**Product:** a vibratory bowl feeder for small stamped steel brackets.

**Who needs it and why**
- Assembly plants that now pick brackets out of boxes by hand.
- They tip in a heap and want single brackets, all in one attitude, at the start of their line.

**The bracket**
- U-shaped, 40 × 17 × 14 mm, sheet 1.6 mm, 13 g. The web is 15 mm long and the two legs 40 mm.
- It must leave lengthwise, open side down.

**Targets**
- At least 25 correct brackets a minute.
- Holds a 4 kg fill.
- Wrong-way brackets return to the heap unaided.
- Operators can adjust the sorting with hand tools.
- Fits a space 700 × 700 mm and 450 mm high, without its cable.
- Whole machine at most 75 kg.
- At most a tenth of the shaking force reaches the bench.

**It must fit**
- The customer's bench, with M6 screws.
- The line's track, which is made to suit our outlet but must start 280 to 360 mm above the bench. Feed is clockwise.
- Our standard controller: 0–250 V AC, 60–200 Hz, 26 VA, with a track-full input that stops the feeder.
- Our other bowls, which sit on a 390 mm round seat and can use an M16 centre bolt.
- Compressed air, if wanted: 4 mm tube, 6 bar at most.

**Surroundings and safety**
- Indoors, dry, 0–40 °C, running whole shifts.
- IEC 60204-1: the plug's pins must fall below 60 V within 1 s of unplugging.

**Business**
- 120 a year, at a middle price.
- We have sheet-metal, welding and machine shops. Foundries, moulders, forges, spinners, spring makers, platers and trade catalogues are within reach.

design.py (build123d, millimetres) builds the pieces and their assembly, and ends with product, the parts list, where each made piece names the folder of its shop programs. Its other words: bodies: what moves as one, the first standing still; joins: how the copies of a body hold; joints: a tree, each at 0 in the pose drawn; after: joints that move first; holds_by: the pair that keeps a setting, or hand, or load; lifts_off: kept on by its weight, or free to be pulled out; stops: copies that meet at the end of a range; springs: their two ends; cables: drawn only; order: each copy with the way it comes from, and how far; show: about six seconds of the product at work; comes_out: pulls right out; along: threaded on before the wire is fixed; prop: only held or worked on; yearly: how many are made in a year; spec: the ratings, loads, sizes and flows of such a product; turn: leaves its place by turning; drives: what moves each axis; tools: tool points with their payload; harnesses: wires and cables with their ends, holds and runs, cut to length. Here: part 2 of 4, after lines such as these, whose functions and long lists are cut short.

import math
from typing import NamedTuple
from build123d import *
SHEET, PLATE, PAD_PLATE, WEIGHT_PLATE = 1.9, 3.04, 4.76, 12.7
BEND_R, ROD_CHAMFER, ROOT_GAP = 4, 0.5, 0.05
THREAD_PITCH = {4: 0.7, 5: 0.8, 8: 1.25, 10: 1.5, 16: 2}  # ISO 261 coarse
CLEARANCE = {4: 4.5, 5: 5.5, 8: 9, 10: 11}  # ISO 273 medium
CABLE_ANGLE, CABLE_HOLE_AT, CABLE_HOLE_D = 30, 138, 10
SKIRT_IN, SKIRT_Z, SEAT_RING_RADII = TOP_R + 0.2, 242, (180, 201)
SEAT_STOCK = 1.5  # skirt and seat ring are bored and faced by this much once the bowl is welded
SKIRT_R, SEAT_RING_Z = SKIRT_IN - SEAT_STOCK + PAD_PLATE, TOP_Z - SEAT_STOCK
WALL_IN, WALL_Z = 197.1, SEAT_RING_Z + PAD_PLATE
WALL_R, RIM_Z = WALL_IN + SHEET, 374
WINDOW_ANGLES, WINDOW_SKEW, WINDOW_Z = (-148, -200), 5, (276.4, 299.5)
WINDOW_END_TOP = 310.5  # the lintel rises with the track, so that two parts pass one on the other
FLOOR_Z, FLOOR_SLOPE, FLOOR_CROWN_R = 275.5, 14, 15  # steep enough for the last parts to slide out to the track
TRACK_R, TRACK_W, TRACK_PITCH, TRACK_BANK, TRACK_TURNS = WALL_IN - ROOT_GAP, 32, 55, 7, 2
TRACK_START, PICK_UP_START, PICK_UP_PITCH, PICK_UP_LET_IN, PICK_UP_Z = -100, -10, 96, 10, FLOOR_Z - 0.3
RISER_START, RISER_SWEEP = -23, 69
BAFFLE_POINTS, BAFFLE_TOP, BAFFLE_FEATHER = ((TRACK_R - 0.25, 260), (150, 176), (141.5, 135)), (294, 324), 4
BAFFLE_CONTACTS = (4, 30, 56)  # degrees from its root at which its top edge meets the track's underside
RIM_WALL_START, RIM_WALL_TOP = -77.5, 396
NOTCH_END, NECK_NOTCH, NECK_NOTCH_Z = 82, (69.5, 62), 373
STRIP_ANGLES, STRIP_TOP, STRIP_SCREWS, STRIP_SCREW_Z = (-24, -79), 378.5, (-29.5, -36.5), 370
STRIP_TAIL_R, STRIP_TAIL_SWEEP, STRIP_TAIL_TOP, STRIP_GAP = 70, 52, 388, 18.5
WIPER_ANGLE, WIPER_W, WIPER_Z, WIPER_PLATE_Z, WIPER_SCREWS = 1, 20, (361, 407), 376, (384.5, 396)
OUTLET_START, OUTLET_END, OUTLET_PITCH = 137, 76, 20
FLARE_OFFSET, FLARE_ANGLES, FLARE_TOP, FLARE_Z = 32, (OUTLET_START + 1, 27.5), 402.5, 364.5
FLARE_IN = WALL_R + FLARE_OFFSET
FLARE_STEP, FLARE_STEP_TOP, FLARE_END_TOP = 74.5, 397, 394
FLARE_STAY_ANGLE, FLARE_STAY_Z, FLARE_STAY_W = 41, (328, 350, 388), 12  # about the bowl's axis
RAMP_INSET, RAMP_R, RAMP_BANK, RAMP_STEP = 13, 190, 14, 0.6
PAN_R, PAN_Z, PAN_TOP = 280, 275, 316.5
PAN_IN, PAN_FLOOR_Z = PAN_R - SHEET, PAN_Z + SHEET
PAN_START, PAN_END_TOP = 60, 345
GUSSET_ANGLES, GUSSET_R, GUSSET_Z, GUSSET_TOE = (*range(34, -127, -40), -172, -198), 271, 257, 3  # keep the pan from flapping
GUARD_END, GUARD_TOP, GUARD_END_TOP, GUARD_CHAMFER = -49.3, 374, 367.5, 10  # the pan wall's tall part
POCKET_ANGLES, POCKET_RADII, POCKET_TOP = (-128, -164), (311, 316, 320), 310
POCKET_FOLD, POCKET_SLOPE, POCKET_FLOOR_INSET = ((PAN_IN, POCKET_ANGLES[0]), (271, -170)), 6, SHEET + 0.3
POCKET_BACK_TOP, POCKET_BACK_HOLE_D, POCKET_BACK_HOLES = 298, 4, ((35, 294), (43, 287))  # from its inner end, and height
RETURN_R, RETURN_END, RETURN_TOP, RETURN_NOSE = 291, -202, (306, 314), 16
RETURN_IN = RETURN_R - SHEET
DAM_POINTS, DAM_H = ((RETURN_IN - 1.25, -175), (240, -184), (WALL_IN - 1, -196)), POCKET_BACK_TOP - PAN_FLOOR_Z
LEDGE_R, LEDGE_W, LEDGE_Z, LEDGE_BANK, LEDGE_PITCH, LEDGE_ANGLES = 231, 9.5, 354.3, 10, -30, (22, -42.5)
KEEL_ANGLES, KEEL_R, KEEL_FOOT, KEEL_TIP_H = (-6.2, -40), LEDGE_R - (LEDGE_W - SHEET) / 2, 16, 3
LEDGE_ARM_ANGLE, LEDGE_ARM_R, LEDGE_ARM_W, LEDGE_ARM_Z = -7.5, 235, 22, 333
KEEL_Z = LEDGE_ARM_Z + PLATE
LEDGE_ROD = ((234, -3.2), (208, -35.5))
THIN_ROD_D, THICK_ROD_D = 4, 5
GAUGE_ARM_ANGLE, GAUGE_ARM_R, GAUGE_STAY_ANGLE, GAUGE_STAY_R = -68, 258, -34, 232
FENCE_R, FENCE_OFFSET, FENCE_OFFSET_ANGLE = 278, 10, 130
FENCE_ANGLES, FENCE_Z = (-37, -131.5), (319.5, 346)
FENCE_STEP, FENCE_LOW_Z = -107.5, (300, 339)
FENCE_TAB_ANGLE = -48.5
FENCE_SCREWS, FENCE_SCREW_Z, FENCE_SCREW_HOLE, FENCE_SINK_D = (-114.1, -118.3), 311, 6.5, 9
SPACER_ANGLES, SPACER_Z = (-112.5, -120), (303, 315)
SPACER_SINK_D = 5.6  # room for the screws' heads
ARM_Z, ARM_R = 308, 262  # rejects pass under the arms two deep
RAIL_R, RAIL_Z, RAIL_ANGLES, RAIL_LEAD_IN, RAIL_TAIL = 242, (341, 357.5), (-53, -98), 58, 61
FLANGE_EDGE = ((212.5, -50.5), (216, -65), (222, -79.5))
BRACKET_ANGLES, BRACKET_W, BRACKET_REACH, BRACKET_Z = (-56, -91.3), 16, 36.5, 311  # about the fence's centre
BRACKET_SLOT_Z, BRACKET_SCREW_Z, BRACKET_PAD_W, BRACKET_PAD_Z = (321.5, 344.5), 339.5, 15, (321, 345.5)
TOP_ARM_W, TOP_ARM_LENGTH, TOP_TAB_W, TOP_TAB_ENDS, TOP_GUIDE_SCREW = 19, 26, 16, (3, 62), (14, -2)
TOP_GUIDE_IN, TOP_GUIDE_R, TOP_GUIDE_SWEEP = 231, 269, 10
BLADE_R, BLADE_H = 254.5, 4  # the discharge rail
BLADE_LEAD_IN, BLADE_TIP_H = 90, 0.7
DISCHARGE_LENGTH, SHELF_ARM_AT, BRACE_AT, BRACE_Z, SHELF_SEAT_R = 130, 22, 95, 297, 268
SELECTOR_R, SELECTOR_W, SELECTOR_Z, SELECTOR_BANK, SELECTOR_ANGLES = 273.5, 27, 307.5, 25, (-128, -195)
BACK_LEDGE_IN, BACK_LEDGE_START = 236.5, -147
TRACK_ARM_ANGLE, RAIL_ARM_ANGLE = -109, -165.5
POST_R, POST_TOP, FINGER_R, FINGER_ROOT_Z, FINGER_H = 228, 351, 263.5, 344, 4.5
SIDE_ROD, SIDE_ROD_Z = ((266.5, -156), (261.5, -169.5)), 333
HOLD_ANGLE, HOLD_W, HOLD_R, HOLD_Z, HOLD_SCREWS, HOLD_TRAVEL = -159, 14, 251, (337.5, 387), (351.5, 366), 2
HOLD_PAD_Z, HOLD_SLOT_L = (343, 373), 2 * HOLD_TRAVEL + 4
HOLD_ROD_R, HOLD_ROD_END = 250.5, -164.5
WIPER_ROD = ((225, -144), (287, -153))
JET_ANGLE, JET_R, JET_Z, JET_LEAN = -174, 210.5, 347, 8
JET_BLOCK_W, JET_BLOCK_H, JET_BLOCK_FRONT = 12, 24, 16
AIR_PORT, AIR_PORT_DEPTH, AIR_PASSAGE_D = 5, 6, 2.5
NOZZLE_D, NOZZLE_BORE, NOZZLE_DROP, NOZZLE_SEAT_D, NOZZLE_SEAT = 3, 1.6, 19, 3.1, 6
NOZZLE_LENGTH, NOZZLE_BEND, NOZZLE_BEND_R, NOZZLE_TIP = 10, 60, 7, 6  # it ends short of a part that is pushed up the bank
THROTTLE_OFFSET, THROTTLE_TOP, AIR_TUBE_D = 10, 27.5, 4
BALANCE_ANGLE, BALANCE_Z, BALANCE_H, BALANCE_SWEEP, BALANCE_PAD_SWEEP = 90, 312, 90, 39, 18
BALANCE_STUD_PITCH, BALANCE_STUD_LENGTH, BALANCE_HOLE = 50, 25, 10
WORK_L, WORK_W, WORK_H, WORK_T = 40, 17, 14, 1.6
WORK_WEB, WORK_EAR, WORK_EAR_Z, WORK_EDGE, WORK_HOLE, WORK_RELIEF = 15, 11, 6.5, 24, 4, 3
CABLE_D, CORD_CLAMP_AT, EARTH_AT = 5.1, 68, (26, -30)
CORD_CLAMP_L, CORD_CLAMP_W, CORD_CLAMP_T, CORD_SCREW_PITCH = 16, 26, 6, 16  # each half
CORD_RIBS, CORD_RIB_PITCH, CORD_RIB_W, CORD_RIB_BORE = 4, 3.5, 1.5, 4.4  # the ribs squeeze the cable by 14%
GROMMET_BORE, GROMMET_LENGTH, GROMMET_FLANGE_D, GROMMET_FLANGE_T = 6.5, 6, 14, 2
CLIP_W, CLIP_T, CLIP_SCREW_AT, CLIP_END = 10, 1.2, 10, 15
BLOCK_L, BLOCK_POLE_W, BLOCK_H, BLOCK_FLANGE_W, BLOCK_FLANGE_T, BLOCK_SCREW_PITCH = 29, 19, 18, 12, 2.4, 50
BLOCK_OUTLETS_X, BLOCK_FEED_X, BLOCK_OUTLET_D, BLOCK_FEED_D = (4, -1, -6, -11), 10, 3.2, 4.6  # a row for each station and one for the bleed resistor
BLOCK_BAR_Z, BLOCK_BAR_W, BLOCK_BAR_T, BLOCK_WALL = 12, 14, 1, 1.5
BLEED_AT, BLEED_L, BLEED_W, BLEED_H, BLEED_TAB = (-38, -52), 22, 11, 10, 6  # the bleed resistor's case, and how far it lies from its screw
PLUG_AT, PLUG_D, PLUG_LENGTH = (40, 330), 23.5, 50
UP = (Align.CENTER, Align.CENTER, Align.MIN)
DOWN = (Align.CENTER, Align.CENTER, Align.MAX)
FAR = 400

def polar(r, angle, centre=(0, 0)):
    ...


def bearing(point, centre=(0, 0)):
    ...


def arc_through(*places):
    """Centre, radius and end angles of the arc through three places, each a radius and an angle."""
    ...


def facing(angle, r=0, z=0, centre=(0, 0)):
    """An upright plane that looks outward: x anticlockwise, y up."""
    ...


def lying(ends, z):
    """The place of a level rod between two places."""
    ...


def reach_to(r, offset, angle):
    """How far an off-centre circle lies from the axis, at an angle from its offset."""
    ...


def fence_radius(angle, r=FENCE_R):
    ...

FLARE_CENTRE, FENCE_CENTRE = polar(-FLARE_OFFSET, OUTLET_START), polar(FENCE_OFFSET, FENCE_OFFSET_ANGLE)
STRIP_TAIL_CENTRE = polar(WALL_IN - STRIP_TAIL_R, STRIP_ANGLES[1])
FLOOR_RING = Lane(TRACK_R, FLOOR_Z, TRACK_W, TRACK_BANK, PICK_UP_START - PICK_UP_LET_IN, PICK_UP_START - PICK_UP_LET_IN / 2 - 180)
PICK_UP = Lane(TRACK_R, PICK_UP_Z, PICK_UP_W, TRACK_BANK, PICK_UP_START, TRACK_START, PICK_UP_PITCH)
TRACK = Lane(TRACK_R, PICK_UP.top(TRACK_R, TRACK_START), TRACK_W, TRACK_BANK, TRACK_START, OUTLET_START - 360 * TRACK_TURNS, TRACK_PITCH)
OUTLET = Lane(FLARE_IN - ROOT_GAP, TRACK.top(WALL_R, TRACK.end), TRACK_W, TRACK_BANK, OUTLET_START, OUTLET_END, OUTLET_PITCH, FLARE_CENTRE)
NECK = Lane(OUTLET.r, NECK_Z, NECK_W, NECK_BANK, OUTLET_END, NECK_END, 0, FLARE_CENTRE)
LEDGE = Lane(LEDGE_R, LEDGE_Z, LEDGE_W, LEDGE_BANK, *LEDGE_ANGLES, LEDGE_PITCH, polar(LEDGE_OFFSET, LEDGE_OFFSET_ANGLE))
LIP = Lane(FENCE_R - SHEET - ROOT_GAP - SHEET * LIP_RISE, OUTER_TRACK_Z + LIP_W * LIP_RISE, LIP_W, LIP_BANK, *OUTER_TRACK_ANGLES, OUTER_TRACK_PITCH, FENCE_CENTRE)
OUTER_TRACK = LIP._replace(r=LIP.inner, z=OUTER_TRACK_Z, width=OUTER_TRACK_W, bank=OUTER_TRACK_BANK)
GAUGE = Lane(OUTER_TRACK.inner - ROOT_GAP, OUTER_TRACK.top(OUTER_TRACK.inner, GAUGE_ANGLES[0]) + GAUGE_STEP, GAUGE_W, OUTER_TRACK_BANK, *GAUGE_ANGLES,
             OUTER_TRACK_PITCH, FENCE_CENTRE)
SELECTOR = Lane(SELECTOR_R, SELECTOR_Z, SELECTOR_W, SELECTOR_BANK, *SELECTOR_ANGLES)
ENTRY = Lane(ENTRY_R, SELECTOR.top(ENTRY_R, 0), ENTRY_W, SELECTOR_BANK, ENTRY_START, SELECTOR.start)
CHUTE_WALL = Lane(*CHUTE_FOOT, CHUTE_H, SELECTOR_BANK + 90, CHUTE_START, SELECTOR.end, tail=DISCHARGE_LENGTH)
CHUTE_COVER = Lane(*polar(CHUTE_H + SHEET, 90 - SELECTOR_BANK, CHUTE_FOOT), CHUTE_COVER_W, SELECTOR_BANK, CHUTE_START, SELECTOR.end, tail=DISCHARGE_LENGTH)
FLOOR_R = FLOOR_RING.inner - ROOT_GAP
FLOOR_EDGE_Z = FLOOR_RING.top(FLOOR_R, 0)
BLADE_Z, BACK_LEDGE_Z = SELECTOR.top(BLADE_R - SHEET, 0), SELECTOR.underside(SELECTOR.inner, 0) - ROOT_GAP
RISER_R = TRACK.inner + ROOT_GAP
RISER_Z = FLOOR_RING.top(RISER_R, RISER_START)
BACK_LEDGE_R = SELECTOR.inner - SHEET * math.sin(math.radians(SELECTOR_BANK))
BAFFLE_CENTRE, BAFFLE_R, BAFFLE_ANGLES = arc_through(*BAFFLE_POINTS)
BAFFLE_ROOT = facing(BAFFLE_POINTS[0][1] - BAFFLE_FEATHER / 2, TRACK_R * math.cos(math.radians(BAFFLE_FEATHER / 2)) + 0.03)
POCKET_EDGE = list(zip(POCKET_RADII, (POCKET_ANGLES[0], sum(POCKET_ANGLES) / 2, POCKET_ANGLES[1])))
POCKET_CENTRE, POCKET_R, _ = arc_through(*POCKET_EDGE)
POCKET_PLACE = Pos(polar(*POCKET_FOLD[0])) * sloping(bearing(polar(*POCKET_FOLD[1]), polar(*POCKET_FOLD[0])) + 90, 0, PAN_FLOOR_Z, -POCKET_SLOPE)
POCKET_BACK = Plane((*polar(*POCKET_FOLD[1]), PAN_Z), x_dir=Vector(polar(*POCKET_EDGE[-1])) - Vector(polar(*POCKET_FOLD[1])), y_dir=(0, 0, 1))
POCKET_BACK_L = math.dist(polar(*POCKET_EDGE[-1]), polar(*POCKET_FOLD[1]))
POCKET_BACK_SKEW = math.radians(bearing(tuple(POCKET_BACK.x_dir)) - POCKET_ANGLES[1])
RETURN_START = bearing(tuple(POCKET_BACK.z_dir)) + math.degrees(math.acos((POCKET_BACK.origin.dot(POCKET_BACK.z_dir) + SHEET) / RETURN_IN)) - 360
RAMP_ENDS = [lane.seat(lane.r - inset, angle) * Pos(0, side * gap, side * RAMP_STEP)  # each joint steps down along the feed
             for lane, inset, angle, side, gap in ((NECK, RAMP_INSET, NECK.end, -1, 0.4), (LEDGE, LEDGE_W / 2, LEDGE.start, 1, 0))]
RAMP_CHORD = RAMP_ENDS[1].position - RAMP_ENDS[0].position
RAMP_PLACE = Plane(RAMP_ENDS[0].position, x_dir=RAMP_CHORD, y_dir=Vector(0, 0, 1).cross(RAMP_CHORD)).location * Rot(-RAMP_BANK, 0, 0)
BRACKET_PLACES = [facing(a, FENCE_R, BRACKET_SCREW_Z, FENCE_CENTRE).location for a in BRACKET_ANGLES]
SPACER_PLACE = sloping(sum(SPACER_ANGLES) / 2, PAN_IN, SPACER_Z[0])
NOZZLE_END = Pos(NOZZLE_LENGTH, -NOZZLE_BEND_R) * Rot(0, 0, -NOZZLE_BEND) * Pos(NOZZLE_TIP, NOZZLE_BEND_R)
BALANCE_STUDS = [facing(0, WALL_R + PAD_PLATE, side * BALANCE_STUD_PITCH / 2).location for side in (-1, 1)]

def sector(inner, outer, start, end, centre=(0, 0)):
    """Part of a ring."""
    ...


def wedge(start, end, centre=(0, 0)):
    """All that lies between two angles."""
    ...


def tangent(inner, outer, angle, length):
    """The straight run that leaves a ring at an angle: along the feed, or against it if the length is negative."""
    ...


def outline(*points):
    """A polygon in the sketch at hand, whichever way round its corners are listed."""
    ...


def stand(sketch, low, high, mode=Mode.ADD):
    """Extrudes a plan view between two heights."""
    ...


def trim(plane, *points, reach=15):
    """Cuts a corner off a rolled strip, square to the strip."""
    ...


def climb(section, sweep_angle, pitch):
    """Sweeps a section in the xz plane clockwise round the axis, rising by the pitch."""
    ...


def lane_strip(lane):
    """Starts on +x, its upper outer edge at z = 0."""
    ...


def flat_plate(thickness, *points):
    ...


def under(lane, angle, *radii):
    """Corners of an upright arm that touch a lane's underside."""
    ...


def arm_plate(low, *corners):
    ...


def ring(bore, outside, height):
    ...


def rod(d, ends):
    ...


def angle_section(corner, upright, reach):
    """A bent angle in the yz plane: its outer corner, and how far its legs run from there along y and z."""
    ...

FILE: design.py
# Bowl: rolled pieces stand on z = 0 round the bowl's axis

def make_bowl_wall():
    sill, lintel, peak = (z - WALL_Z for z in (*WINDOW_Z, WINDOW_END_TOP))
    first, last = WINDOW_ANGLES[0] - WINDOW_SKEW, WINDOW_ANGLES[1] + WINDOW_SKEW
    lean, span = WALL_R * math.sin(math.radians(WINDOW_SKEW)), WALL_IN * math.sin(math.radians(first - last) / 2)
    with BuildPart() as wall:
        add(ring(2 * WALL_IN, 2 * WALL_R, RIM_Z - WALL_Z))
        with BuildPart(mode=Mode.SUBTRACT):  # the return window
            stand(wedge(first, last), sill, peak)
            trim(facing((first + last) / 2, WALL_R), (FAR, lintel), (span, lintel), (-span, peak), (FAR, peak), reach=30)
        trim(facing(first, WALL_R), (-1, sill), (0, sill), (lean, lintel), (-1, lintel))
        trim(facing(last, WALL_R), (1, lintel), (0, peak), (-lean, sill), (1, sill))
        low, top = OUTLET.underside(OUTLET.r, OUTLET_START) - ROOT_GAP - WALL_Z, RIM_Z - WALL_Z  # outlet track and neck cross the rim in notches
        half = WALL_IN * math.sin(math.radians(OUTLET_START - NOTCH_END) / 2) - 1
        stand(wedge(OUTLET_START + 0.1, OUTLET_START - 1), low, top, Mode.SUBTRACT)
        trim(facing((OUTLET_START + NOTCH_END) / 2, WALL_R), (half, low), (half, top), (-half, top), (half - 5, low), reach=30)
        stand(wedge(*NECK_NOTCH), NECK_NOTCH_Z - WALL_Z, top, Mode.SUBTRACT)
        with Locations(*[facing(a, WALL_R, STRIP_SCREW_Z - WALL_Z) for a in STRIP_SCREWS]):
            Hole(CLEARANCE[4] / 2, 5)
    return wall.part


def skirt_hoop(bore):
    return ring(2 * bore, 2 * SKIRT_R, SEAT_RING_Z - SKIRT_Z)


def make_skirt():
    return skirt_hoop(SKIRT_IN)


def seat_ring_blank():
    return ring(*[2 * r for r in SEAT_RING_RADII], PAD_PLATE)


def make_seat_ring():
    """The wall stands on it and the skirt hangs under it, so no hoop has to fit inside another."""
    with BuildPart() as seat:
        add(seat_ring_blank())
        Cylinder(SKIRT_IN, SEAT_STOCK, align=UP, mode=Mode.SUBTRACT)
    return seat.part


def floor_section():
    """Half the conical floor, as it lies inside the floor ring."""
    edge = (FLOOR_R, FLOOR_EDGE_Z - FLOOR_Z)
    crown = edge[1] + (FLOOR_R - FLOOR_CROWN_R) * math.tan(math.radians(FLOOR_SLOPE))
    return (0, crown), (FLOOR_CROWN_R, crown), edge, polar(SHEET, -90 - FLOOR_SLOPE, edge), (FLOOR_CROWN_R, crown - SHEET), (0, crown - SHEET)


def make_bowl_floor():
    with BuildPart() as floor:
        with BuildSketch(Plane.XZ):
            outline(*floor_section())
        revolve(axis=Axis.Z)
    return floor.part


def make_floor_ring():
    """Half of the floor's level outer turn. The pick-up starts in its gap, a little lower, so that no edge faces the feed."""
    return lane_strip(FLOOR_RING)


def make_track_pick_up():
    """The track's steeper first quarter turn. It starts late, so that parts which the baffle has turned in have slid out again."""
    return lane_strip(PICK_UP)


def make_inner_track():
    return lane_strip(TRACK)


def make_track_riser():
    """Closes the wedge under the pick-up, where parts would jam."""
    with BuildSketch(Plane.XZ) as section:
        with Locations((RISER_R, PICK_UP.underside(RISER_R + SHEET, RISER_START + 1) - RISER_Z)):
            Rectangle(4 * SHEET, TRACK_PITCH / 2, align=(Align.CENTER, Align.MIN))
    with BuildPart() as above:
        climb(section.sketch, RISER_SWEEP + 2, PICK_UP_PITCH)
    with BuildPart() as riser:
        stand(sector(RISER_R, RISER_R + SHEET, 0, -RISER_SWEEP), 0, TRACK_PITCH / 2)
        add(above.part.moved(Rot(0, 0, 1)), mode=Mode.SUBTRACT)
    return riser.part


def baffle_top(angle):
    """A point of the inner face's top edge, where the outer face touches the track's underside."""
    inner, outer = (polar(r, BAFFLE_ANGLES[0] - angle, BAFFLE_CENTRE) for r in (BAFFLE_R, BAFFLE_R + SHEET))
    return Vector(*inner, TRACK.underside(math.hypot(*outer), bearing(outer)) - FLOOR_Z - 2 * ROOT_GAP)


def baffle_blank():
    (start, end), (low, high) = BAFFLE_ANGLES, (z - FLOOR_Z for z in BAFFLE_TOP)
    half = (BAFFLE_R + SHEET) * math.sin(math.radians(start - end) / 2) + 0.5
    first, middle, last = map(baffle_top, BAFFLE_CONTACTS)
    with BuildPart() as fitted:
        stand(sector(BAFFLE_R, BAFFLE_R + SHEET, start, end, BAFFLE_CENTRE), -1, high)
        with BuildSketch(Plane.XZ):
            outline(*floor_section()[1:3], (WALL_R, FLOOR_RING.top(WALL_R, 0) - FLOOR_Z), (WALL_R, -TRACK_W), (FLOOR_CROWN_R, -TRACK_W))
        revolve(axis=Axis.Z, mode=Mode.SUBTRACT)
        with BuildPart(mode=Mode.SUBTRACT):  # the top edge follows the track, leaving no slit, and then rises to the tip
            with BuildSketch(facing((start + end) / 2, BAFFLE_R, 0, BAFFLE_CENTRE)):
                outline((half, low), (-half, high), (half, high))
            extrude(amount=BAFFLE_R, both=True)
            split(bisect_by=Plane(first, z_dir=(last - first).cross(middle - first)))
    with BuildPart() as blank:  # cut square to the sheet
        thicken(fitted.faces().filter_by(GeomType.CYLINDER).sort_by(SortBy.RADIUS)[0], -SHEET)
    return blank.part


def make_baffle():
    """Steers the heap away from the return window. Its root is bevelled to the wall, welded and blended."""
    with BuildPart() as baffle:
        add(baffle_blank())
        split(bisect_by=BAFFLE_ROOT, keep=Keep.BOTTOM)
    return baffle.part


def make_rim_wall():
    top = RIM_WALL_TOP - RIM_Z
    with BuildPart() as wall:
        stand(sector(WALL_IN, WALL_R, RIM_WALL_START, OUTLET_START - 360), 0, top)
        trim(facing(RIM_WALL_START, WALL_R, top), (1, 1), (-7, 1), (1, -6))
    return wall.part


def make_flare_wall():
    """Laps outside the rim wall, so that no edge faces the feed, and leads the file out across the rim."""
    end = FLARE_ANGLES[1]
    run = (FLARE_IN + SHEET) * math.sin(math.radians(FLARE_STEP - end)) + 1
    with BuildPart() as wall:
        stand(sector(FLARE_IN, FLARE_IN + SHEET, *FLARE_ANGLES, FLARE_CENTRE), 0, FLARE_TOP - FLARE_Z)
        trim(facing(FLARE_STEP, FLARE_IN, -FLARE_Z, FLARE_CENTRE),
             (2.5, FLARE_TOP), (0, FLARE_TOP - 2), (0, FLARE_STEP_TOP), (-run, FLARE_END_TOP), (-run, FLARE_TOP), reach=90)
        trim(facing(end, FLARE_IN, FLARE_END_TOP - FLARE_Z, FLARE_CENTRE), (-1, 1), (7, 1), (-1, -6))
    return wall.part


def make_flare_stay():
    """Passes under the neck and backs the flare wall's free end."""
    (low, knee, top), r = FLARE_STAY_Z, reach_to(FLARE_IN + SHEET, -FLARE_OFFSET, FLARE_STAY_ANGLE - OUTLET_START)
    return arm_plate(low, (WALL_R, low), (r, low + FLARE_STAY_W / 2), (r + FLARE_STAY_W, knee), (r + FLARE_STAY_W / 2, top), (r, top), (r, knee), (WALL_R, knee))


def make_outlet_track():
    return lane_strip(OUTLET)


def make_outlet_neck():
    """One part wide, so a second row tips back into the bowl; its steep bank lines the file up along the flare wall."""
    return lane_strip(NECK)


def make_outlet_ramp():
    """As narrow as the outer ledge that it leads down to: face-down parts sink astride it as they leave the neck."""
    half = math.degrees(math.asin(RAMP_CHORD.length / 2 / RAMP_R))
    with BuildPart() as ramp:
        stand(sector(RAMP_R - LEDGE_W / 2, RAMP_R + LEDGE_W / 2, 91 + half, 89 - half, polar(RAMP_R, half - 90)), 0, SHEET)
        for place, keep in zip(RAMP_ENDS, (Keep.BOTTOM, Keep.TOP)):
            end = Plane(RAMP_PLACE.inverse() * place)
            split(bisect_by=Plane(end.origin, z_dir=(end.y_dir.X, end.y_dir.Y, 0)), keep=keep)
    return ramp.part


def make_wiper_strip():
    """Clears one layer of parts. Behind the rim wall its tail curls in and sweeps off those that ride on top."""
    (start, bend), rise = STRIP_ANGLES, STRIP_TAIL_TOP - STRIP_TOP
    with BuildPart() as strip:
        for r, first, last, centre, top in ((WALL_IN, start, bend, (0, 0), STRIP_TOP), (STRIP_TAIL_R, bend, bend - STRIP_TAIL_SWEEP, STRIP_TAIL_CENTRE, STRIP_TAIL_TOP)):
            half, ends = r * math.sin(math.radians(first - last) / 2), [polar(r - SHEET, a, centre) for a in (first, last)]
            low, high = (TRACK.top(math.hypot(*p), bearing(p) - 360) + STRIP_GAP - STRIP_SCREW_Z for p in ends)
            with BuildPart():
                stand(sector(r - SHEET, r, first, last, centre), low, top - STRIP_SCREW_Z)
                trim(facing((first + last) / 2, r, 0, centre), (half, low), (-half, high), (-half, low), reach=40)
        trim(facing(bend, WALL_IN, STRIP_TOP - STRIP_SCREW_Z), (0, 0), (0, rise), (-2 * rise, rise))
        with Locations(*[facing(a, WALL_IN) for a in STRIP_SCREWS]):
            Hole(CLEARANCE[4] / 2, 5)
    return strip.part


def wiper_bar(low, thickness, hole):
    """Hangs from its top edge at y = 0."""
    with BuildPart() as bar:
        with BuildSketch():
            RectangleRounded(WIPER_W, WIPER_Z[1] - low, 2, align=(Align.CENTER, Align.MAX))
            with Locations(*[(0, z - WIPER_Z[1]) for z in WIPER_SCREWS]):
                Circle(hole / 2, mode=Mode.SUBTRACT)
        extrude(amount=thickness)
    return bar.part


def make_wiper_post():
    return wiper_bar(WIPER_Z[0], PLATE, 4)


def make_wiper_clamp_plate():
    return wiper_bar(WIPER_PLATE_Z, SHEET, CLEARANCE[4])


# Return pan

def make_pan_floor():
    corner = Vector(polar(*POCKET_FOLD[1]))
    with BuildPart() as floor:
        with BuildSketch():
            with BuildLine():
                inner = CenterArc((0, 0), WALL_R, PAN_START, RETURN_END - PAN_START)
                front = CenterArc((0, 0), PAN_IN, PAN_START, POCKET_ANGLES[0] - PAN_START)
                back = CenterArc((0, 0), RETURN_IN, RETURN_START, RETURN_END - RETURN_START)
                Line(inner @ 0, front @ 0)
                Polyline(front @ 1, corner, corner + POCKET_BACK.z_dir * SHEET, back @ 0)
                Line(back @ 1, inner @ 1)
            make_face()
        extrude(amount=SHEET, dir=(0, 0, 1))
    return floor.part


def make_pan_gusset():
    return arm_plate(GUSSET_Z, (WALL_R, GUSSET_Z), (GUSSET_R, PAN_Z - GUSSET_TOE), (GUSSET_R, PAN_Z), (WALL_R, PAN_Z))


def in_pocket(r, angle, depth=0):
    """A point on the pocket's sloping floor, or at a depth in it."""
    return Plane(POCKET_PLACE).offset(-depth).intersect(Axis((*polar(r, angle), 0), (0, 0, 1)))


def make_pocket_floor():
    """Falls inward, so that the rejects slide back into the pan."""
    corner = tuple(POCKET_BACK.from_local_coords((POCKET_BACK_L - POCKET_FLOOR_INSET / math.cos(POCKET_BACK_SKEW), 0)))[:2]
    rim = [*[(r - POCKET_FLOOR_INSET, a) for r, a in POCKET_EDGE[:2]], (math.hypot(*corner), bearing(corner))]
    front, back, *edge = (Plane(POCKET_PLACE).to_local_coords(in_pocket(*p)) for p in (*POCKET_FOLD, *rim))
    with BuildPart() as floor:
        with BuildSketch():
            with BuildLine():
                ThreePointArc(*edge)
                Polyline(edge[0], front, back, edge[-1])
            make_face()
        extrude(amount=SHEET, dir=(0, 0, 1))
    return floor.part


def pocket_sill(r, angle):
    """How far the pocket's underside lies above the pan's."""
    return in_pocket(r, angle, SHEET).Z - PAN_Z


def make_pan_wall():
    tall, fall = GUARD_TOP - PAN_Z, GUARD_TOP - GUARD_END_TOP
    half = PAN_R * math.sin(math.radians(-GUARD_END / 2))
    with BuildPart() as wall:
        stand(sector(PAN_IN, PAN_R, PAN_START, POCKET_ANGLES[0]), 0, tall)
        stand(wedge(GUARD_END, POCKET_ANGLES[1]), PAN_TOP - PAN_Z, tall, Mode.SUBTRACT)
        trim(facing(GUARD_END / 2, PAN_R, tall), (half, 0), (-half - 1, 0), (-half - 1, -fall), reach=40)
        trim(facing(GUARD_END, PAN_R, tall - fall), (-1, 2), (GUARD_CHAMFER + 2, 2), (-1, -GUARD_CHAMFER - 1))
        with Locations(*[facing(a, PAN_R, FENCE_SCREW_Z - PAN_Z) for a in FENCE_SCREWS]):
            CounterSinkHole(FENCE_SCREW_HOLE / 2, FENCE_SINK_D / 2, 5, 90)  # ISO 10642 M4; the wide hole leaves a land in the sheet
    return wall.part


def make_pan_end():
    return flat_plate(SHEET, (WALL_R, 0), (PAN_R, 0), (PAN_R, PAN_END_TOP - PAN_Z), (WALL_R, PAN_END_TOP - PAN_Z))


def make_pocket_front():
    top = POCKET_TOP - PAN_Z
    return flat_plate(SHEET, *[(r, pocket_sill(r, POCKET_ANGLES[0])) for r in (PAN_R, POCKET_RADII[0])], (POCKET_RADII[0], top), (PAN_R, top))


def make_pocket_wall():
    top = POCKET_TOP - PAN_Z
    with BuildPart() as wall:
        stand(sector(POCKET_R - SHEET, POCKET_R, POCKET_ANGLES[0] + 20, POCKET_ANGLES[1] - 20, POCKET_CENTRE), 0, top)
        stand(wedge(*POCKET_ANGLES), 0, top, Mode.INTERSECT)
        split(bisect_by=Plane(Pos(0, 0, -PAN_Z) * POCKET_PLACE).offset(-SHEET))
    return wall.part


def make_pocket_back():
    """Stands askew, so that the rejects slide along it to the pan dam."""
    top = POCKET_BACK_TOP - PAN_Z
    with BuildPart() as plate:
        with BuildSketch():
            outline((0, 0), (POCKET_BACK_L, pocket_sill(*POCKET_EDGE[-1])), (POCKET_BACK_L, top), (0, top))
            with Locations(*[(x, z - PAN_Z) for x, z in POCKET_BACK_HOLES]):
                Circle(POCKET_BACK_HOLE_D / 2, mode=Mode.SUBTRACT)
        extrude(amount=SHEET)
    return plate.part


def make_return_wall():
    """Starts behind the pocket, lower than the selector and well clear of it, so that what slides off drops into the pan."""
    half, (low, high) = RETURN_R * math.sin(math.radians(RETURN_START - RETURN_END) / 2), (z - PAN_Z for z in RETURN_TOP)
    with BuildPart() as wall:
        stand(sector(RETURN_IN, RETURN_R, RETURN_START, RETURN_END), 0, high)
        trim(facing((RETURN_START + RETURN_END) / 2, RETURN_R), (half, low), (half, high), (-half, high), reach=20)
        trim(facing(RETURN_START, RETURN_R), (0, POCKET_BACK_TOP - PAN_Z), (0, high), (-RETURN_NOSE, high))
    return wall.part


def make_pan_dam():
    """Steers the rejects from the return wall through the window."""
    centre, r, angles = arc_through(*DAM_POINTS)
    with BuildPart() as dam:
        stand(sector(r, r + SHEET, *angles, centre), 0, DAM_H)
    return dam.part


# Outer tooling: ledge, gauge and selector each shed wrong parts into the pan; only face-down parts that lie along the feed leave

def make_outer_ledge():
    """Face-down parts ride astride it; the others slide off its bank into the pan."""
    return lane_strip(LEDGE)


def make_ledge_keel():
    """Stands on the ledge arm, between the parts' legs, and keeps the ledge's free end from whipping."""
    angle = KEEL_ANGLES[0] - KEEL_ANGLES[1]
    half, (high, low) = KEEL_R * math.sin(math.radians(angle) / 2), (LEDGE.underside(KEEL_R, a) - KEEL_Z for a in KEEL_ANGLES)
    with BuildPart() as keel:
        stand(sector(KEEL_R - SHEET, KEEL_R, 0, -angle), 0, high)
        trim(facing(-angle / 2, KEEL_R), (half, high), (-half, high), (-half, low))
        trim(facing(-angle / 2, KEEL_R), (half - KEEL_FOOT, 0), (-half, 0), (-half, low - KEEL_TIP_H))
    return keel.part


def make_ledge_arm():
    """Passes under the parts' inner legs."""
    with BuildPart() as arm:
        with BuildSketch():
            Rectangle(LEDGE_ARM_R, LEDGE_ARM_W, align=(Align.MIN, Align.CENTER))
            with Locations(Rot(0, 0, 180)):
                Circle(WALL_R, mode=Mode.SUBTRACT)
        extrude(amount=PLATE)
    return arm.part


def make_ledge_rod():
    return rod(THIN_ROD_D, LEDGE_ROD)


def make_gauge_plate():
    """Low parts slide down it under the guide rail; one that has landed on its side is carried to its end and falls into the pan."""
    return lane_strip(GAUGE)


def wall_arm(*seat):
    """Stands out from the bowl wall, high over the pan; its seat's corners run inward."""
    return arm_plate(ARM_Z, (WALL_R, ARM_Z), (seat[0][0], ARM_Z), *seat, (WALL_R, seat[-1][1]))


def make_gauge_arm():
    return wall_arm(*under(OUTER_TRACK, GAUGE_ARM_ANGLE, GAUGE_ARM_R), *under(GAUGE, GAUGE_ARM_ANGLE, fence_radius(GAUGE_ARM_ANGLE, GAUGE.inner)))


def make_gauge_stay():
    return wall_arm(*under(GAUGE, GAUGE_STAY_ANGLE, GAUGE_STAY_R, fence_radius(GAUGE_STAY_ANGLE, GAUGE.inner)))


def make_outer_track():
    """Lies flush with the gauge plate, and is steep enough to bring every low part out to the fence."""
    return lane_strip(OUTER_TRACK)


def make_track_lip():
    """Joins the outer track to the fence, and keeps the parts' ears from running under it."""
    return lane_strip(LIP)


def make_track_arm():
    return wall_arm(*under(ENTRY, TRACK_ARM_ANGLE, ARM_R, ENTRY.inner))


def make_fence():
    low = FENCE_LOW_Z[0]
    top, low_top = FENCE_Z[1] - low, FENCE_LOW_Z[1] - low
    start, step, end = (bearing(polar(fence_radius(a), a), FENCE_CENTRE) for a in (FENCE_ANGLES[0], FENCE_STEP, FENCE_ANGLES[1]))
    with BuildPart() as fence:
        stand(sector(FENCE_R - SHEET, FENCE_R, start, end, FENCE_CENTRE), 0, top)
        stand(wedge(start + 1, step + 0.7, FENCE_CENTRE), 0, FENCE_Z[0] - low, Mode.SUBTRACT)
        stand(wedge(step, end - 1, FENCE_CENTRE), low_top, top, Mode.SUBTRACT)
        trim(facing(end, FENCE_R, low_top, FENCE_CENTRE), (-1, 1), (7, 1), (-1, -6))
        with Locations(*[Pos(0, 0, -low) * place for place in BRACKET_PLACES]):
            Hole(CLEARANCE[5] / 2, 5)
        with Locations(*[facing(a, fence_radius(a), FENCE_SCREW_Z - low) for a in FENCE_SCREWS]):
            Hole(CLEARANCE[4] / 2, 5)
    return fence.part


def make_fence_tab():
    inner, top = fence_radius(FENCE_TAB_ANGLE), FENCE_Z[1] - FENCE_Z[0]
    return flat_plate(SHEET, (inner, 0), (PAN_IN, 3), (PAN_IN, top), (inner, top))


def make_fence_spacer():
    """Fills the tapering gap between fence and pan wall; x points outward."""
    within = SPACER_PLACE.inverse()
    with BuildSketch() as gap:
        add(sector(WALL_R, PAN_IN, *SPACER_ANGLES))
        with Locations(FENCE_CENTRE):
            Circle(FENCE_R, mode=Mode.SUBTRACT)
    with BuildPart() as spacer:
        stand(gap.sketch.moved(within), *SPACER_Z)
        with Locations(*[within * facing(a, PAN_IN, FENCE_SCREW_Z).location for a in FENCE_SCREWS]):
            CounterSinkHole(4 / 2, SPACER_SINK_D / 2, 8, 90)
    return spacer.part


def make_bracket_pad():
    with BuildPart() as pad:
        with BuildSketch():
            with Locations((0, sum(BRACKET_PAD_Z) / 2 - BRACKET_SCREW_Z)):
                Rectangle(BRACKET_PAD_W, BRACKET_PAD_Z[1] - BRACKET_PAD_Z[0])
            Circle(5 / 2, mode=Mode.SUBTRACT)
        extrude(amount=PLATE)
    return pad.part


def make_guide_rail():
    inner, height = RAIL_R - SHEET, RAIL_Z[1] - RAIL_Z[0]
    with BuildPart() as rail:
        stand(sector(inner, RAIL_R, *RAIL_ANGLES), 0, height)
        stand(tangent(inner, RAIL_R, RAIL_ANGLES[0], -RAIL_LEAD_IN), 0, height)
        stand(tangent(inner, RAIL_R, RAIL_ANGLES[1], RAIL_TAIL), 0, height)
    return rail.part

def make_rail_flange():
    with BuildPart() as flange:
        with BuildSketch():
            with BuildLine():
                inner = ThreePointArc(*[polar(*p) for p in FLANGE_EDGE])
                outer = CenterArc((0, 0), RAIL_R - SHEET, RAIL_ANGLES[0], FLANGE_EDGE[2][1] - RAIL_ANGLES[0])
                Line(inner @ 0, outer @ 0)
                Line(inner @ 1, outer @ 1)
            make_face()
        extrude(amount=SHEET, dir=(0, 0, 1))
    return flange.part


def make_rail_bracket():
    top = RAIL_Z[1] + PLATE
    with BuildPart() as bracket:
        extrude(angle_section((top - BRACKET_SCREW_Z, PLATE), BRACKET_Z - top, -BRACKET_REACH), amount=BRACKET_W / 2, both=True)
        with BuildSketch():
            with Locations((0, sum(BRACKET_SLOT_Z) / 2 - BRACKET_SCREW_Z)):
                SlotCenterToCenter(BRACKET_SLOT_Z[1] - BRACKET_SLOT_Z[0], CLEARANCE[5], rotation=90)
        extrude(amount=PLATE, mode=Mode.SUBTRACT)
    return bracket.part


def make_top_guide_arm():
    """Ends well inside the outer track's inner edge, so that only the thin guide reaches over the lane."""
    with BuildPart() as arm:
        with BuildSketch():
            with Locations((0, -TOP_TAB_W / 2)):
                Rectangle(TOP_ARM_LENGTH, TOP_ARM_W, align=Align.MIN)
            with Locations(TOP_GUIDE_SCREW):
                Circle(CLEARANCE[4] / 2, mode=Mode.SUBTRACT)
        extrude(amount=PLATE)
    return arm.part


def make_top_guide():
    """Roofs the place where the parts drop astride the discharge rail."""
    with BuildPart() as plate:
        with BuildSketch():
            add(sector(TOP_GUIDE_IN, TOP_GUIDE_R, 0, -TOP_GUIDE_SWEEP, (-WALL_R, 0)))
            with Locations((sum(TOP_TAB_ENDS) / 2, 0)):
                Rectangle(TOP_TAB_ENDS[1] - TOP_TAB_ENDS[0], TOP_TAB_W)
            with Locations(TOP_GUIDE_SCREW):
                Circle(CLEARANCE[4] / 2, mode=Mode.SUBTRACT)
        extrude(amount=SHEET, dir=(0, 0, 1))
    return plate.part


def make_discharge_rail():
    """Stands on the selector. Its tapered start comes up between a face-down part's legs."""
    inner = BLADE_R - SHEET
    with BuildPart() as rail:
        stand(sector(inner, BLADE_R, ENTRY.start, SELECTOR.end), 0, BLADE_H)
        stand(tangent(inner, BLADE_R, SELECTOR.end, DISCHARGE_LENGTH), 0, BLADE_H)
        trim(facing(ENTRY.start, BLADE_R), (0, BLADE_TIP_H), (0, BLADE_H), (-BLADE_LEAD_IN, BLADE_H), reach=25)
    return rail.part


def make_selector_entry():
    return lane_strip(ENTRY)


def make_selector_strip():
    """So steep that, once the fence ends, only parts with a leg hooked behind the discharge rail stay on it."""
    return lane_strip(SELECTOR)


def make_back_ledge():
    """Stiffens the selector and the discharge along their upper edge."""
    with BuildPart() as ledge:
        stand(sector(BACK_LEDGE_IN, BACK_LEDGE_R, BACK_LEDGE_START, SELECTOR.end), 0, SHEET)
        stand(tangent(BACK_LEDGE_IN, BACK_LEDGE_R, SELECTOR.end, DISCHARGE_LENGTH), 0, SHEET)
    return ledge.part


def make_discharge_shelf():
    return flat_plate(SHEET, (0, 0), (-SELECTOR_W, 0), (-SELECTOR_W, -DISCHARGE_LENGTH), (0, -DISCHARGE_LENGTH))


def make_chute_wall():
    """Closes the discharge's low side from the pocket's back to the exit. Before it the selector is open: there a full line spills into the pocket."""
    return lane_strip(CHUTE_WALL)


def make_chute_cover():
    """Keeps a waiting file astride the rail. The high side stays open, so that parts whose ears overlap can't wedge between two walls."""
    return lane_strip(CHUTE_COVER)


def make_rail_arm():
    """Carries back ledge and selector, under the guide post."""
    return wall_arm(*under(SELECTOR, SELECTOR.start, ARM_R, SELECTOR.inner))


def make_shelf_arm():
    """Stands just past the window, where it also closes the pan's end."""
    root, tip = math.sqrt(WALL_R**2 - SHELF_ARM_AT**2), math.sqrt(RETURN_IN**2 - (SHELF_ARM_AT + PLATE) ** 2)
    seat = under(SELECTOR, SELECTOR.start, SHELF_SEAT_R, SELECTOR.inner)
    return arm_plate(PAN_FLOOR_Z, (root, PAN_FLOOR_Z), (tip, PAN_FLOOR_Z), (tip, BRACE_Z), *seat, (root, seat[1][1]))


def make_discharge_brace():
    """Keeps the straight discharge from whipping."""
    root, seat = math.sqrt(WALL_R**2 - BRACE_AT**2), under(SELECTOR, SELECTOR.start, SHELF_SEAT_R, SELECTOR.inner)
    return arm_plate(BRACE_Z, (root, BRACE_Z), (SHELF_SEAT_R, BRACE_Z), *seat, (root, seat[1][1]))


def make_guide_post():
    foot, top, tip = BACK_LEDGE_Z, POST_TOP, SIDE_ROD_Z + THICK_ROD_D / 2
    corners = ((WALL_R, foot), (POST_R, foot), (POST_R, FINGER_ROOT_Z), (FINGER_R - THICK_ROD_D / 2, tip), (FINGER_R, tip),
               (FINGER_R, tip + FINGER_H), (POST_R, FINGER_ROOT_Z + FINGER_H), (POST_R, top), (WALL_R, top))
    return flat_plate(PAD_PLATE, *[(r, z - foot) for r, z in corners])


def make_side_rod():
    return rod(THICK_ROD_D, SIDE_ROD)


def make_hold_down_pad():
    with BuildPart() as pad:
        with BuildSketch():
            with Locations((0, sum(HOLD_PAD_Z) / 2 - HOLD_Z[0])):
                Rectangle(HOLD_W, HOLD_PAD_Z[1] - HOLD_PAD_Z[0])
            with Locations(*[(0, z - HOLD_Z[0]) for z in HOLD_SCREWS]):
                Circle(4 / 2, mode=Mode.SUBTRACT)
        extrude(amount=PAD_PLATE)
    return pad.part


def make_hold_down_angle():
    with BuildPart() as angle:
        extrude(angle_section((0, 0), HOLD_Z[1] - HOLD_Z[0], HOLD_R + 1 - WALL_R - PAD_PLATE), amount=HOLD_W / 2, both=True)
        with BuildSketch():
            with Locations(*[(0, z - HOLD_Z[0]) for z in HOLD_SCREWS]):
                SlotOverall(HOLD_SLOT_L, CLEARANCE[4], rotation=90)
        extrude(amount=PLATE, mode=Mode.SUBTRACT)
    return angle.part


def wiper_crossing():
    """Where the wiper rod crosses the hold-down rod, which starts on +x; z runs along the wiper rod."""
    wiper = Rot(0, 0, -HOLD_ROD_END) * lying(WIPER_ROD, 0)
    start, way = wiper.position, wiper.z_axis.direction
    return wiper * Pos(0, 0, -start.dot(way) + math.sqrt(start.dot(way) ** 2 - start.length**2 + HOLD_ROD_R**2))


def make_hold_down_rod():
    """Curved over the discharge rail; its front end is coped to the wiper rod."""
    crossing = wiper_crossing()
    with BuildPart() as part:
        with BuildSketch(Plane.XZ):
            with Locations((HOLD_ROD_R, 0)):
                Circle(THIN_ROD_D / 2)
        revolve(axis=Axis.Z, revolution_arc=bearing(tuple(crossing.position)))
        with Locations(crossing):
            Cylinder(THICK_ROD_D / 2, FAR, mode=Mode.SUBTRACT)
    return part.part


def make_wiper_rod():
    return rod(THICK_ROD_D, WIPER_ROD)


def make_jet_block():
    lean = math.radians(JET_LEAN)
    back = (WALL_R - JET_R) / math.cos(lean)
    with BuildPart() as block:
        with BuildSketch(Plane.XZ):
            outline((back, 0), (back + JET_BLOCK_H * math.tan(lean), -JET_BLOCK_H), (JET_BLOCK_FRONT, -JET_BLOCK_H), (JET_BLOCK_FRONT, 0))
        extrude(amount=JET_BLOCK_W / 2, both=True)
        Hole(AIR_PORT / 2, AIR_PORT_DEPTH)  # ISO 16030 M5 air port
        Hole((AIR_PORT - THREAD_PITCH[AIR_PORT]) / 2, NOZZLE_DROP + NOZZLE_D / 2)
        with Locations(Pos(JET_BLOCK_FRONT, 0, -NOZZLE_DROP) * Rot(0, 90, 0)):
            Hole(NOZZLE_SEAT_D / 2, NOZZLE_SEAT)
            with Locations((0, 0, -NOZZLE_SEAT)):
                CounterSinkHole(AIR_PASSAGE_D / 2, NOZZLE_SEAT_D / 2, JET_BLOCK_FRONT - NOZZLE_SEAT, 118)
    return block.part


def make_jet_nozzle():
    """Bent to blow along the feed: it helps the sorted file on through the chute, and rejects nothing."""
    with BuildPart() as nozzle:
        with BuildLine():
            Line((0, 0), (NOZZLE_LENGTH, 0))
            bend = CenterArc((NOZZLE_LENGTH, -NOZZLE_BEND_R), NOZZLE_BEND_R, 90, -NOZZLE_BEND)
            Line(bend @ 1, NOZZLE_END.position)
        with BuildSketch(Plane.YZ):
            Circle(NOZZLE_D / 2)
            Circle(NOZZLE_BORE / 2, mode=Mode.SUBTRACT)
        sweep()
    return nozzle.part


# Counterweight

def make_balance_pad():
    with BuildPart() as pad:
        stand(sector(WALL_R, WALL_R + PAD_PLATE, BALANCE_PAD_SWEEP / 2, -BALANCE_PAD_SWEEP / 2), -BALANCE_H / 2, BALANCE_H / 2)
    return pad.part


def make_balance_weight():
    inner = WALL_R + PAD_PLATE
    with BuildPart() as weight:
        stand(sector(inner, inner + WEIGHT_PLATE, BALANCE_SWEEP / 2, -BALANCE_SWEEP / 2), -BALANCE_H / 2, BALANCE_H / 2)
        with Locations(*BALANCE_STUDS):
            Hole(BALANCE_HOLE / 2, 2 * WEIGHT_PLATE)
    return weight.part


# Bought parts

def make_throttle_stud():
    with BuildPart() as stud:
        Cylinder(2.5, 4, align=DOWN)
        Cylinder(3, 14, align=UP)
        Cylinder(1.5, 18, align=UP)
        for z, height in ((0, 3), (13, 2.5)):  # spanner hexagon and the needle's lock nut
            with BuildSketch(Plane.XY.offset(z)):
                RegularPolygon(4, 6, major_radius=False, rotation=30)
            extrude(amount=height)
        with Locations((0, 0, 17)):
            Cylinder(3.5, 4, align=UP)
        with Locations((0, 0, 9.5)):
            Cylinder(1.25, 14, align=DOWN, mode=Mode.SUBTRACT)
        with Locations(Pos(0, 0, 8) * Rot(0, 90, 0)):
            Cylinder(1, 4, align=UP, mode=Mode.SUBTRACT)
    return stud.part


def make_throttle_body():
    with BuildPart() as body:
        with Locations((0, 0, 3)):
            Cylinder(4.6, 10, align=UP)
        with Locations((THROTTLE_OFFSET, 0, 4)):
            Cylinder(4.8, THROTTLE_TOP - 6.5, align=UP)
        fillet(body.edges().filter_by_position(Axis.Z, 3.9, 4.1), 2)
        with Locations(Pos(0, 0, 8) * Rot(0, 90, 0)):
            Cylinder(3, THROTTLE_OFFSET, align=UP)
            Cylinder(1, THROTTLE_OFFSET, align=UP, mode=Mode.SUBTRACT)
        Cylinder(3, 15, align=UP, mode=Mode.SUBTRACT)
        with Locations((THROTTLE_OFFSET, 0, THROTTLE_TOP)):
            for r, depth in ((1.25, THROTTLE_TOP - 6.5), (AIR_TUBE_D / 2 + 0.05, 15), (3, 7)):  # push-in 4
                Cylinder(r, depth, align=DOWN, mode=Mode.SUBTRACT)
            with Locations((0, 0, -5)):
                Cylinder(3.5, 2, align=DOWN, mode=Mode.SUBTRACT)
    return body.part


def make_throttle_collar():
    with BuildPart() as collar:
        with Locations((THROTTLE_OFFSET, 0, THROTTLE_TOP)):
            Cylinder(4.8, 1.5, align=DOWN)
            Cylinder(3, 6, align=DOWN)
            with Locations((0, 0, -5)):
                Cylinder(3.4, 1, align=DOWN)  # the barb that keeps it in
            Cylinder(AIR_TUBE_D / 2 + 0.05, 6, align=DOWN, mode=Mode.SUBTRACT)
    return collar.part


def make_terminal_block_bars():
    """One bar for each pole, with its spring clamps left undrawn."""
    with BuildPart() as bars:
        with BuildSketch(Plane.XY.offset(BLOCK_BAR_Z)):
            with GridLocations(0, BLOCK_POLE_W, 1, 2):
                Rectangle(BLOCK_L - 2 * BLOCK_WALL, BLOCK_BAR_W)
        extrude(amount=-BLOCK_BAR_T)
    return bars.part


def make_terminal_block_housing():
    bars = make_terminal_block_bars()
    with BuildPart() as housing:
        with BuildSketch():
            RectangleRounded(BLOCK_L, 2 * BLOCK_POLE_W, 1)
        extrude(amount=BLOCK_H)
        with BuildSketch():
            SlotCenterToCenter(BLOCK_SCREW_PITCH, BLOCK_FLANGE_W, rotation=90)
            with GridLocations(0, BLOCK_SCREW_PITCH, 1, 2):
                Circle(CLEARANCE[4] / 2, mode=Mode.SUBTRACT)
        extrude(amount=BLOCK_FLANGE_T)
        with BuildSketch(Plane.XY.offset(BLOCK_BAR_Z)):  # one entry for each wire
            with Locations(*[(x, 0) for x in BLOCK_OUTLETS_X]):
                with GridLocations(0, BLOCK_POLE_W / 2, 1, 4):
                    Circle(BLOCK_OUTLET_D / 2)
            with Locations((BLOCK_FEED_X, 0)):
                with GridLocations(0, BLOCK_POLE_W, 1, 2):
                    Circle(BLOCK_FEED_D / 2)
        extrude(amount=BLOCK_H, mode=Mode.SUBTRACT)
        add(bars, mode=Mode.SUBTRACT)
    return housing.part


def p_clip(d):
    """The cable runs along y; the screw is at +x."""
    with BuildPart() as clip:
        with BuildSketch(Plane.XZ):
            Rectangle(CLIP_END, 2 * CLIP_T, align=Align.MIN)
            with Locations((0, d / 2 + CLIP_T)):
                Circle(d / 2 + CLIP_T)
                Circle(d / 2, mode=Mode.SUBTRACT)
        extrude(amount=CLIP_W / 2, both=True)
        with Locations((CLIP_SCREW_AT, 0)):
            Hole(2.2)
        fillet(clip.edges().filter_by(Axis.Z).group_by(Axis.X)[-1], 4)
    return clip.part


def make_cord_clamp():
    """One of two like halves, which two screws draw together; the cable runs along x."""
    with BuildPart() as half:
        with BuildSketch():
            RectangleRounded(CORD_CLAMP_L, CORD_CLAMP_W, 3)
            with GridLocations(0, CORD_SCREW_PITCH, 1, 2):
                Circle(CLEARANCE[4] / 2, mode=Mode.SUBTRACT)
        extrude(amount=CORD_CLAMP_T)
        with BuildSketch():
            Rectangle(CORD_CLAMP_L, CABLE_D / 2, align=(Align.CENTER, Align.MIN))
            with Locations((0, CORD_RIB_BORE / 2)):
                with GridLocations(CORD_RIB_PITCH, 0, CORD_RIBS, 1):
                    RectangleRounded(CORD_RIB_W, CABLE_D, 0.3, align=(Align.CENTER, Align.MIN), mode=Mode.SUBTRACT)
        revolve(axis=Axis.X, mode=Mode.SUBTRACT)
    return half.part


def make_bleed_resistor():
    """Potted in a case with a screw tab; its leads leave at +y."""
    with BuildPart() as resistor:
        with BuildSketch():
            RectangleRounded(BLEED_W, 2 * BLEED_TAB, 2)
            Rectangle(BLEED_W, BLEED_TAB, align=(Align.CENTER, Align.MIN))
            Circle(CLEARANCE[4] / 2, mode=Mode.SUBTRACT)
        extrude(amount=BLOCK_FLANGE_T)
        with Locations((0, BLEED_TAB)):
            Box(BLEED_W, BLEED_L, BLEED_H, align=(Align.CENTER, Align.MIN, Align.MIN))
        fillet(resistor.edges().group_by(Axis.Z)[-1], 1)
    return resistor.part


def make_cable_grommet():
    with BuildPart() as grommet:
        Cylinder(CABLE_HOLE_D / 2, GROMMET_LENGTH, align=DOWN)
        Cylinder(GROMMET_FLANGE_D / 2, GROMMET_FLANGE_T, align=UP)
        Hole(GROMMET_BORE / 2)
        fillet(grommet.edges().group_by(Axis.Z)[-1], 1.5)
    return grommet.part


def make_plug():
    """The cable leaves at z = 0."""
    with BuildPart() as plug:
        with BuildSketch(Plane.XZ):
            outline((0, 0), (4, 0), (5.5, 12), (10.5, 16), (10.5, 34), (PLUG_D / 2, 34), (PLUG_D / 2, PLUG_LENGTH), (10, PLUG_LENGTH), (10, 38), (0, 38))
        revolve(axis=Axis.Z)
        with Locations((0, 0, 38)):
            with PolarLocations(5.5, 3):
                Cylinder(1.25, 9, align=UP)
    return plug.part


def make_workpiece():
    """The stamped U-bracket that the bowl feeds, lying on its back along x."""
    with BuildPart() as work:
        with BuildSketch(Plane.YZ):
            RectangleRounded(WORK_W, 3 * WORK_H, 2.5, align=(Align.CENTER, Align.MIN))
            with Locations((0, WORK_T)):
                RectangleRounded(WORK_W - 2 * WORK_T, 3 * WORK_H, 2.5 - WORK_T, align=(Align.CENTER, Align.MIN), mode=Mode.SUBTRACT)
        extrude(amount=WORK_L / 2, both=True)
        with BuildSketch(Plane.XZ):
            ear = ((WORK_L - WORK_EAR) / 2, WORK_EAR_Z)
            with Locations(ear):
                Circle(WORK_EAR / 2)
            outline((0, 0), (WORK_WEB / 2, 0), (WORK_WEB / 2, WORK_RELIEF), (ear[0], WORK_RELIEF), polar(WORK_EAR / 2, 55, ear), (WORK_EDGE / 2, WORK_H), (0, WORK_H))
            with Locations(ear):
                Circle(WORK_HOLE / 2, mode=Mode.SUBTRACT)
            mirror(about=Plane.YZ)
        extrude(amount=WORK_W, both=True, mode=Mode.INTERSECT)
        with GridLocations(WORK_WEB + WORK_L, 0, 2, 1):
            Box(WORK_L, WORK_W - 2 * WORK_T, WORK_H, mode=Mode.SUBTRACT)
        Hole(WORK_HOLE / 2)
    return work.part


def screw(d, length, head, top, key, key_depth):
    """The shank points to -z; head: its outline above the shank; key: across flats, or 0 for a cross recess."""
    tip = min(0.12 * d, 0.6)
    with BuildPart() as part:
        with BuildSketch(Plane.XZ):
            outline((0, -length), (d / 2 - tip, -length), (d / 2, tip - length), *head, (0, top))
        revolve(axis=Axis.Z)
        with BuildSketch(Plane.XY.offset(top)):
            if key:
                RegularPolygon(key / 2, 6, major_radius=False)
            else:
                Rectangle(d, d / 5)
                Rectangle(d / 5, d)
        extrude(amount=-key_depth, mode=Mode.SUBTRACT)
    return part.part


def cap_screw(d, length):
    r, key = {4: (3.5, 3), 5: (4.25, 4), 10: (8, 8)}[d]  # ISO 4762
    return screw(d, length, ((d / 2, 0), (r, 0), (r, 0.9 * d), (r - 0.09 * d, d)), d, key, 0.55 * d)


def pan_screw(length):
    return screw(4, length, ((2, 0), (4, 0), (4, 1.4), (3.4, 2.5), (2.4, 3.1)), 3.1, 0, 1.55)  # ISO 7045 M4


def button_screw(length):
    return screw(4, length, ((2, 0), (3.8, 0), (3.8, 0.35), (3, 1.4), (1.6, 2.2)), 2.2, 2.5, 1.3)  # ISO 7380 M4


def countersunk_screw(length):
    return screw(4, length, ((2, -2.48), (4.48, 0)), 0, 2.5, 1.8)  # ISO 10642 M4


def weld_stud(d, length):
    with BuildPart() as stud:
        Cylinder(d / 2, length, align=UP)
        chamfer(stud.edges().sort_by(Axis.Z)[-1], 0.6)
    return stud.part


def nut(d):
    flats, height = {4: (7, 3.2), 8: (13, 6.8)}[d]  # ISO 4032
    with BuildPart() as part:
        Cylinder(0.59 * flats, height, align=UP)
        chamfer(part.edges().filter_by(GeomType.CIRCLE), 0.08 * flats)
        with BuildSketch():
            RegularPolygon(flats / 2, 6, major_radius=False)
            Circle(d / 2, mode=Mode.SUBTRACT)
        extrude(amount=height, mode=Mode.INTERSECT)
    return part.part
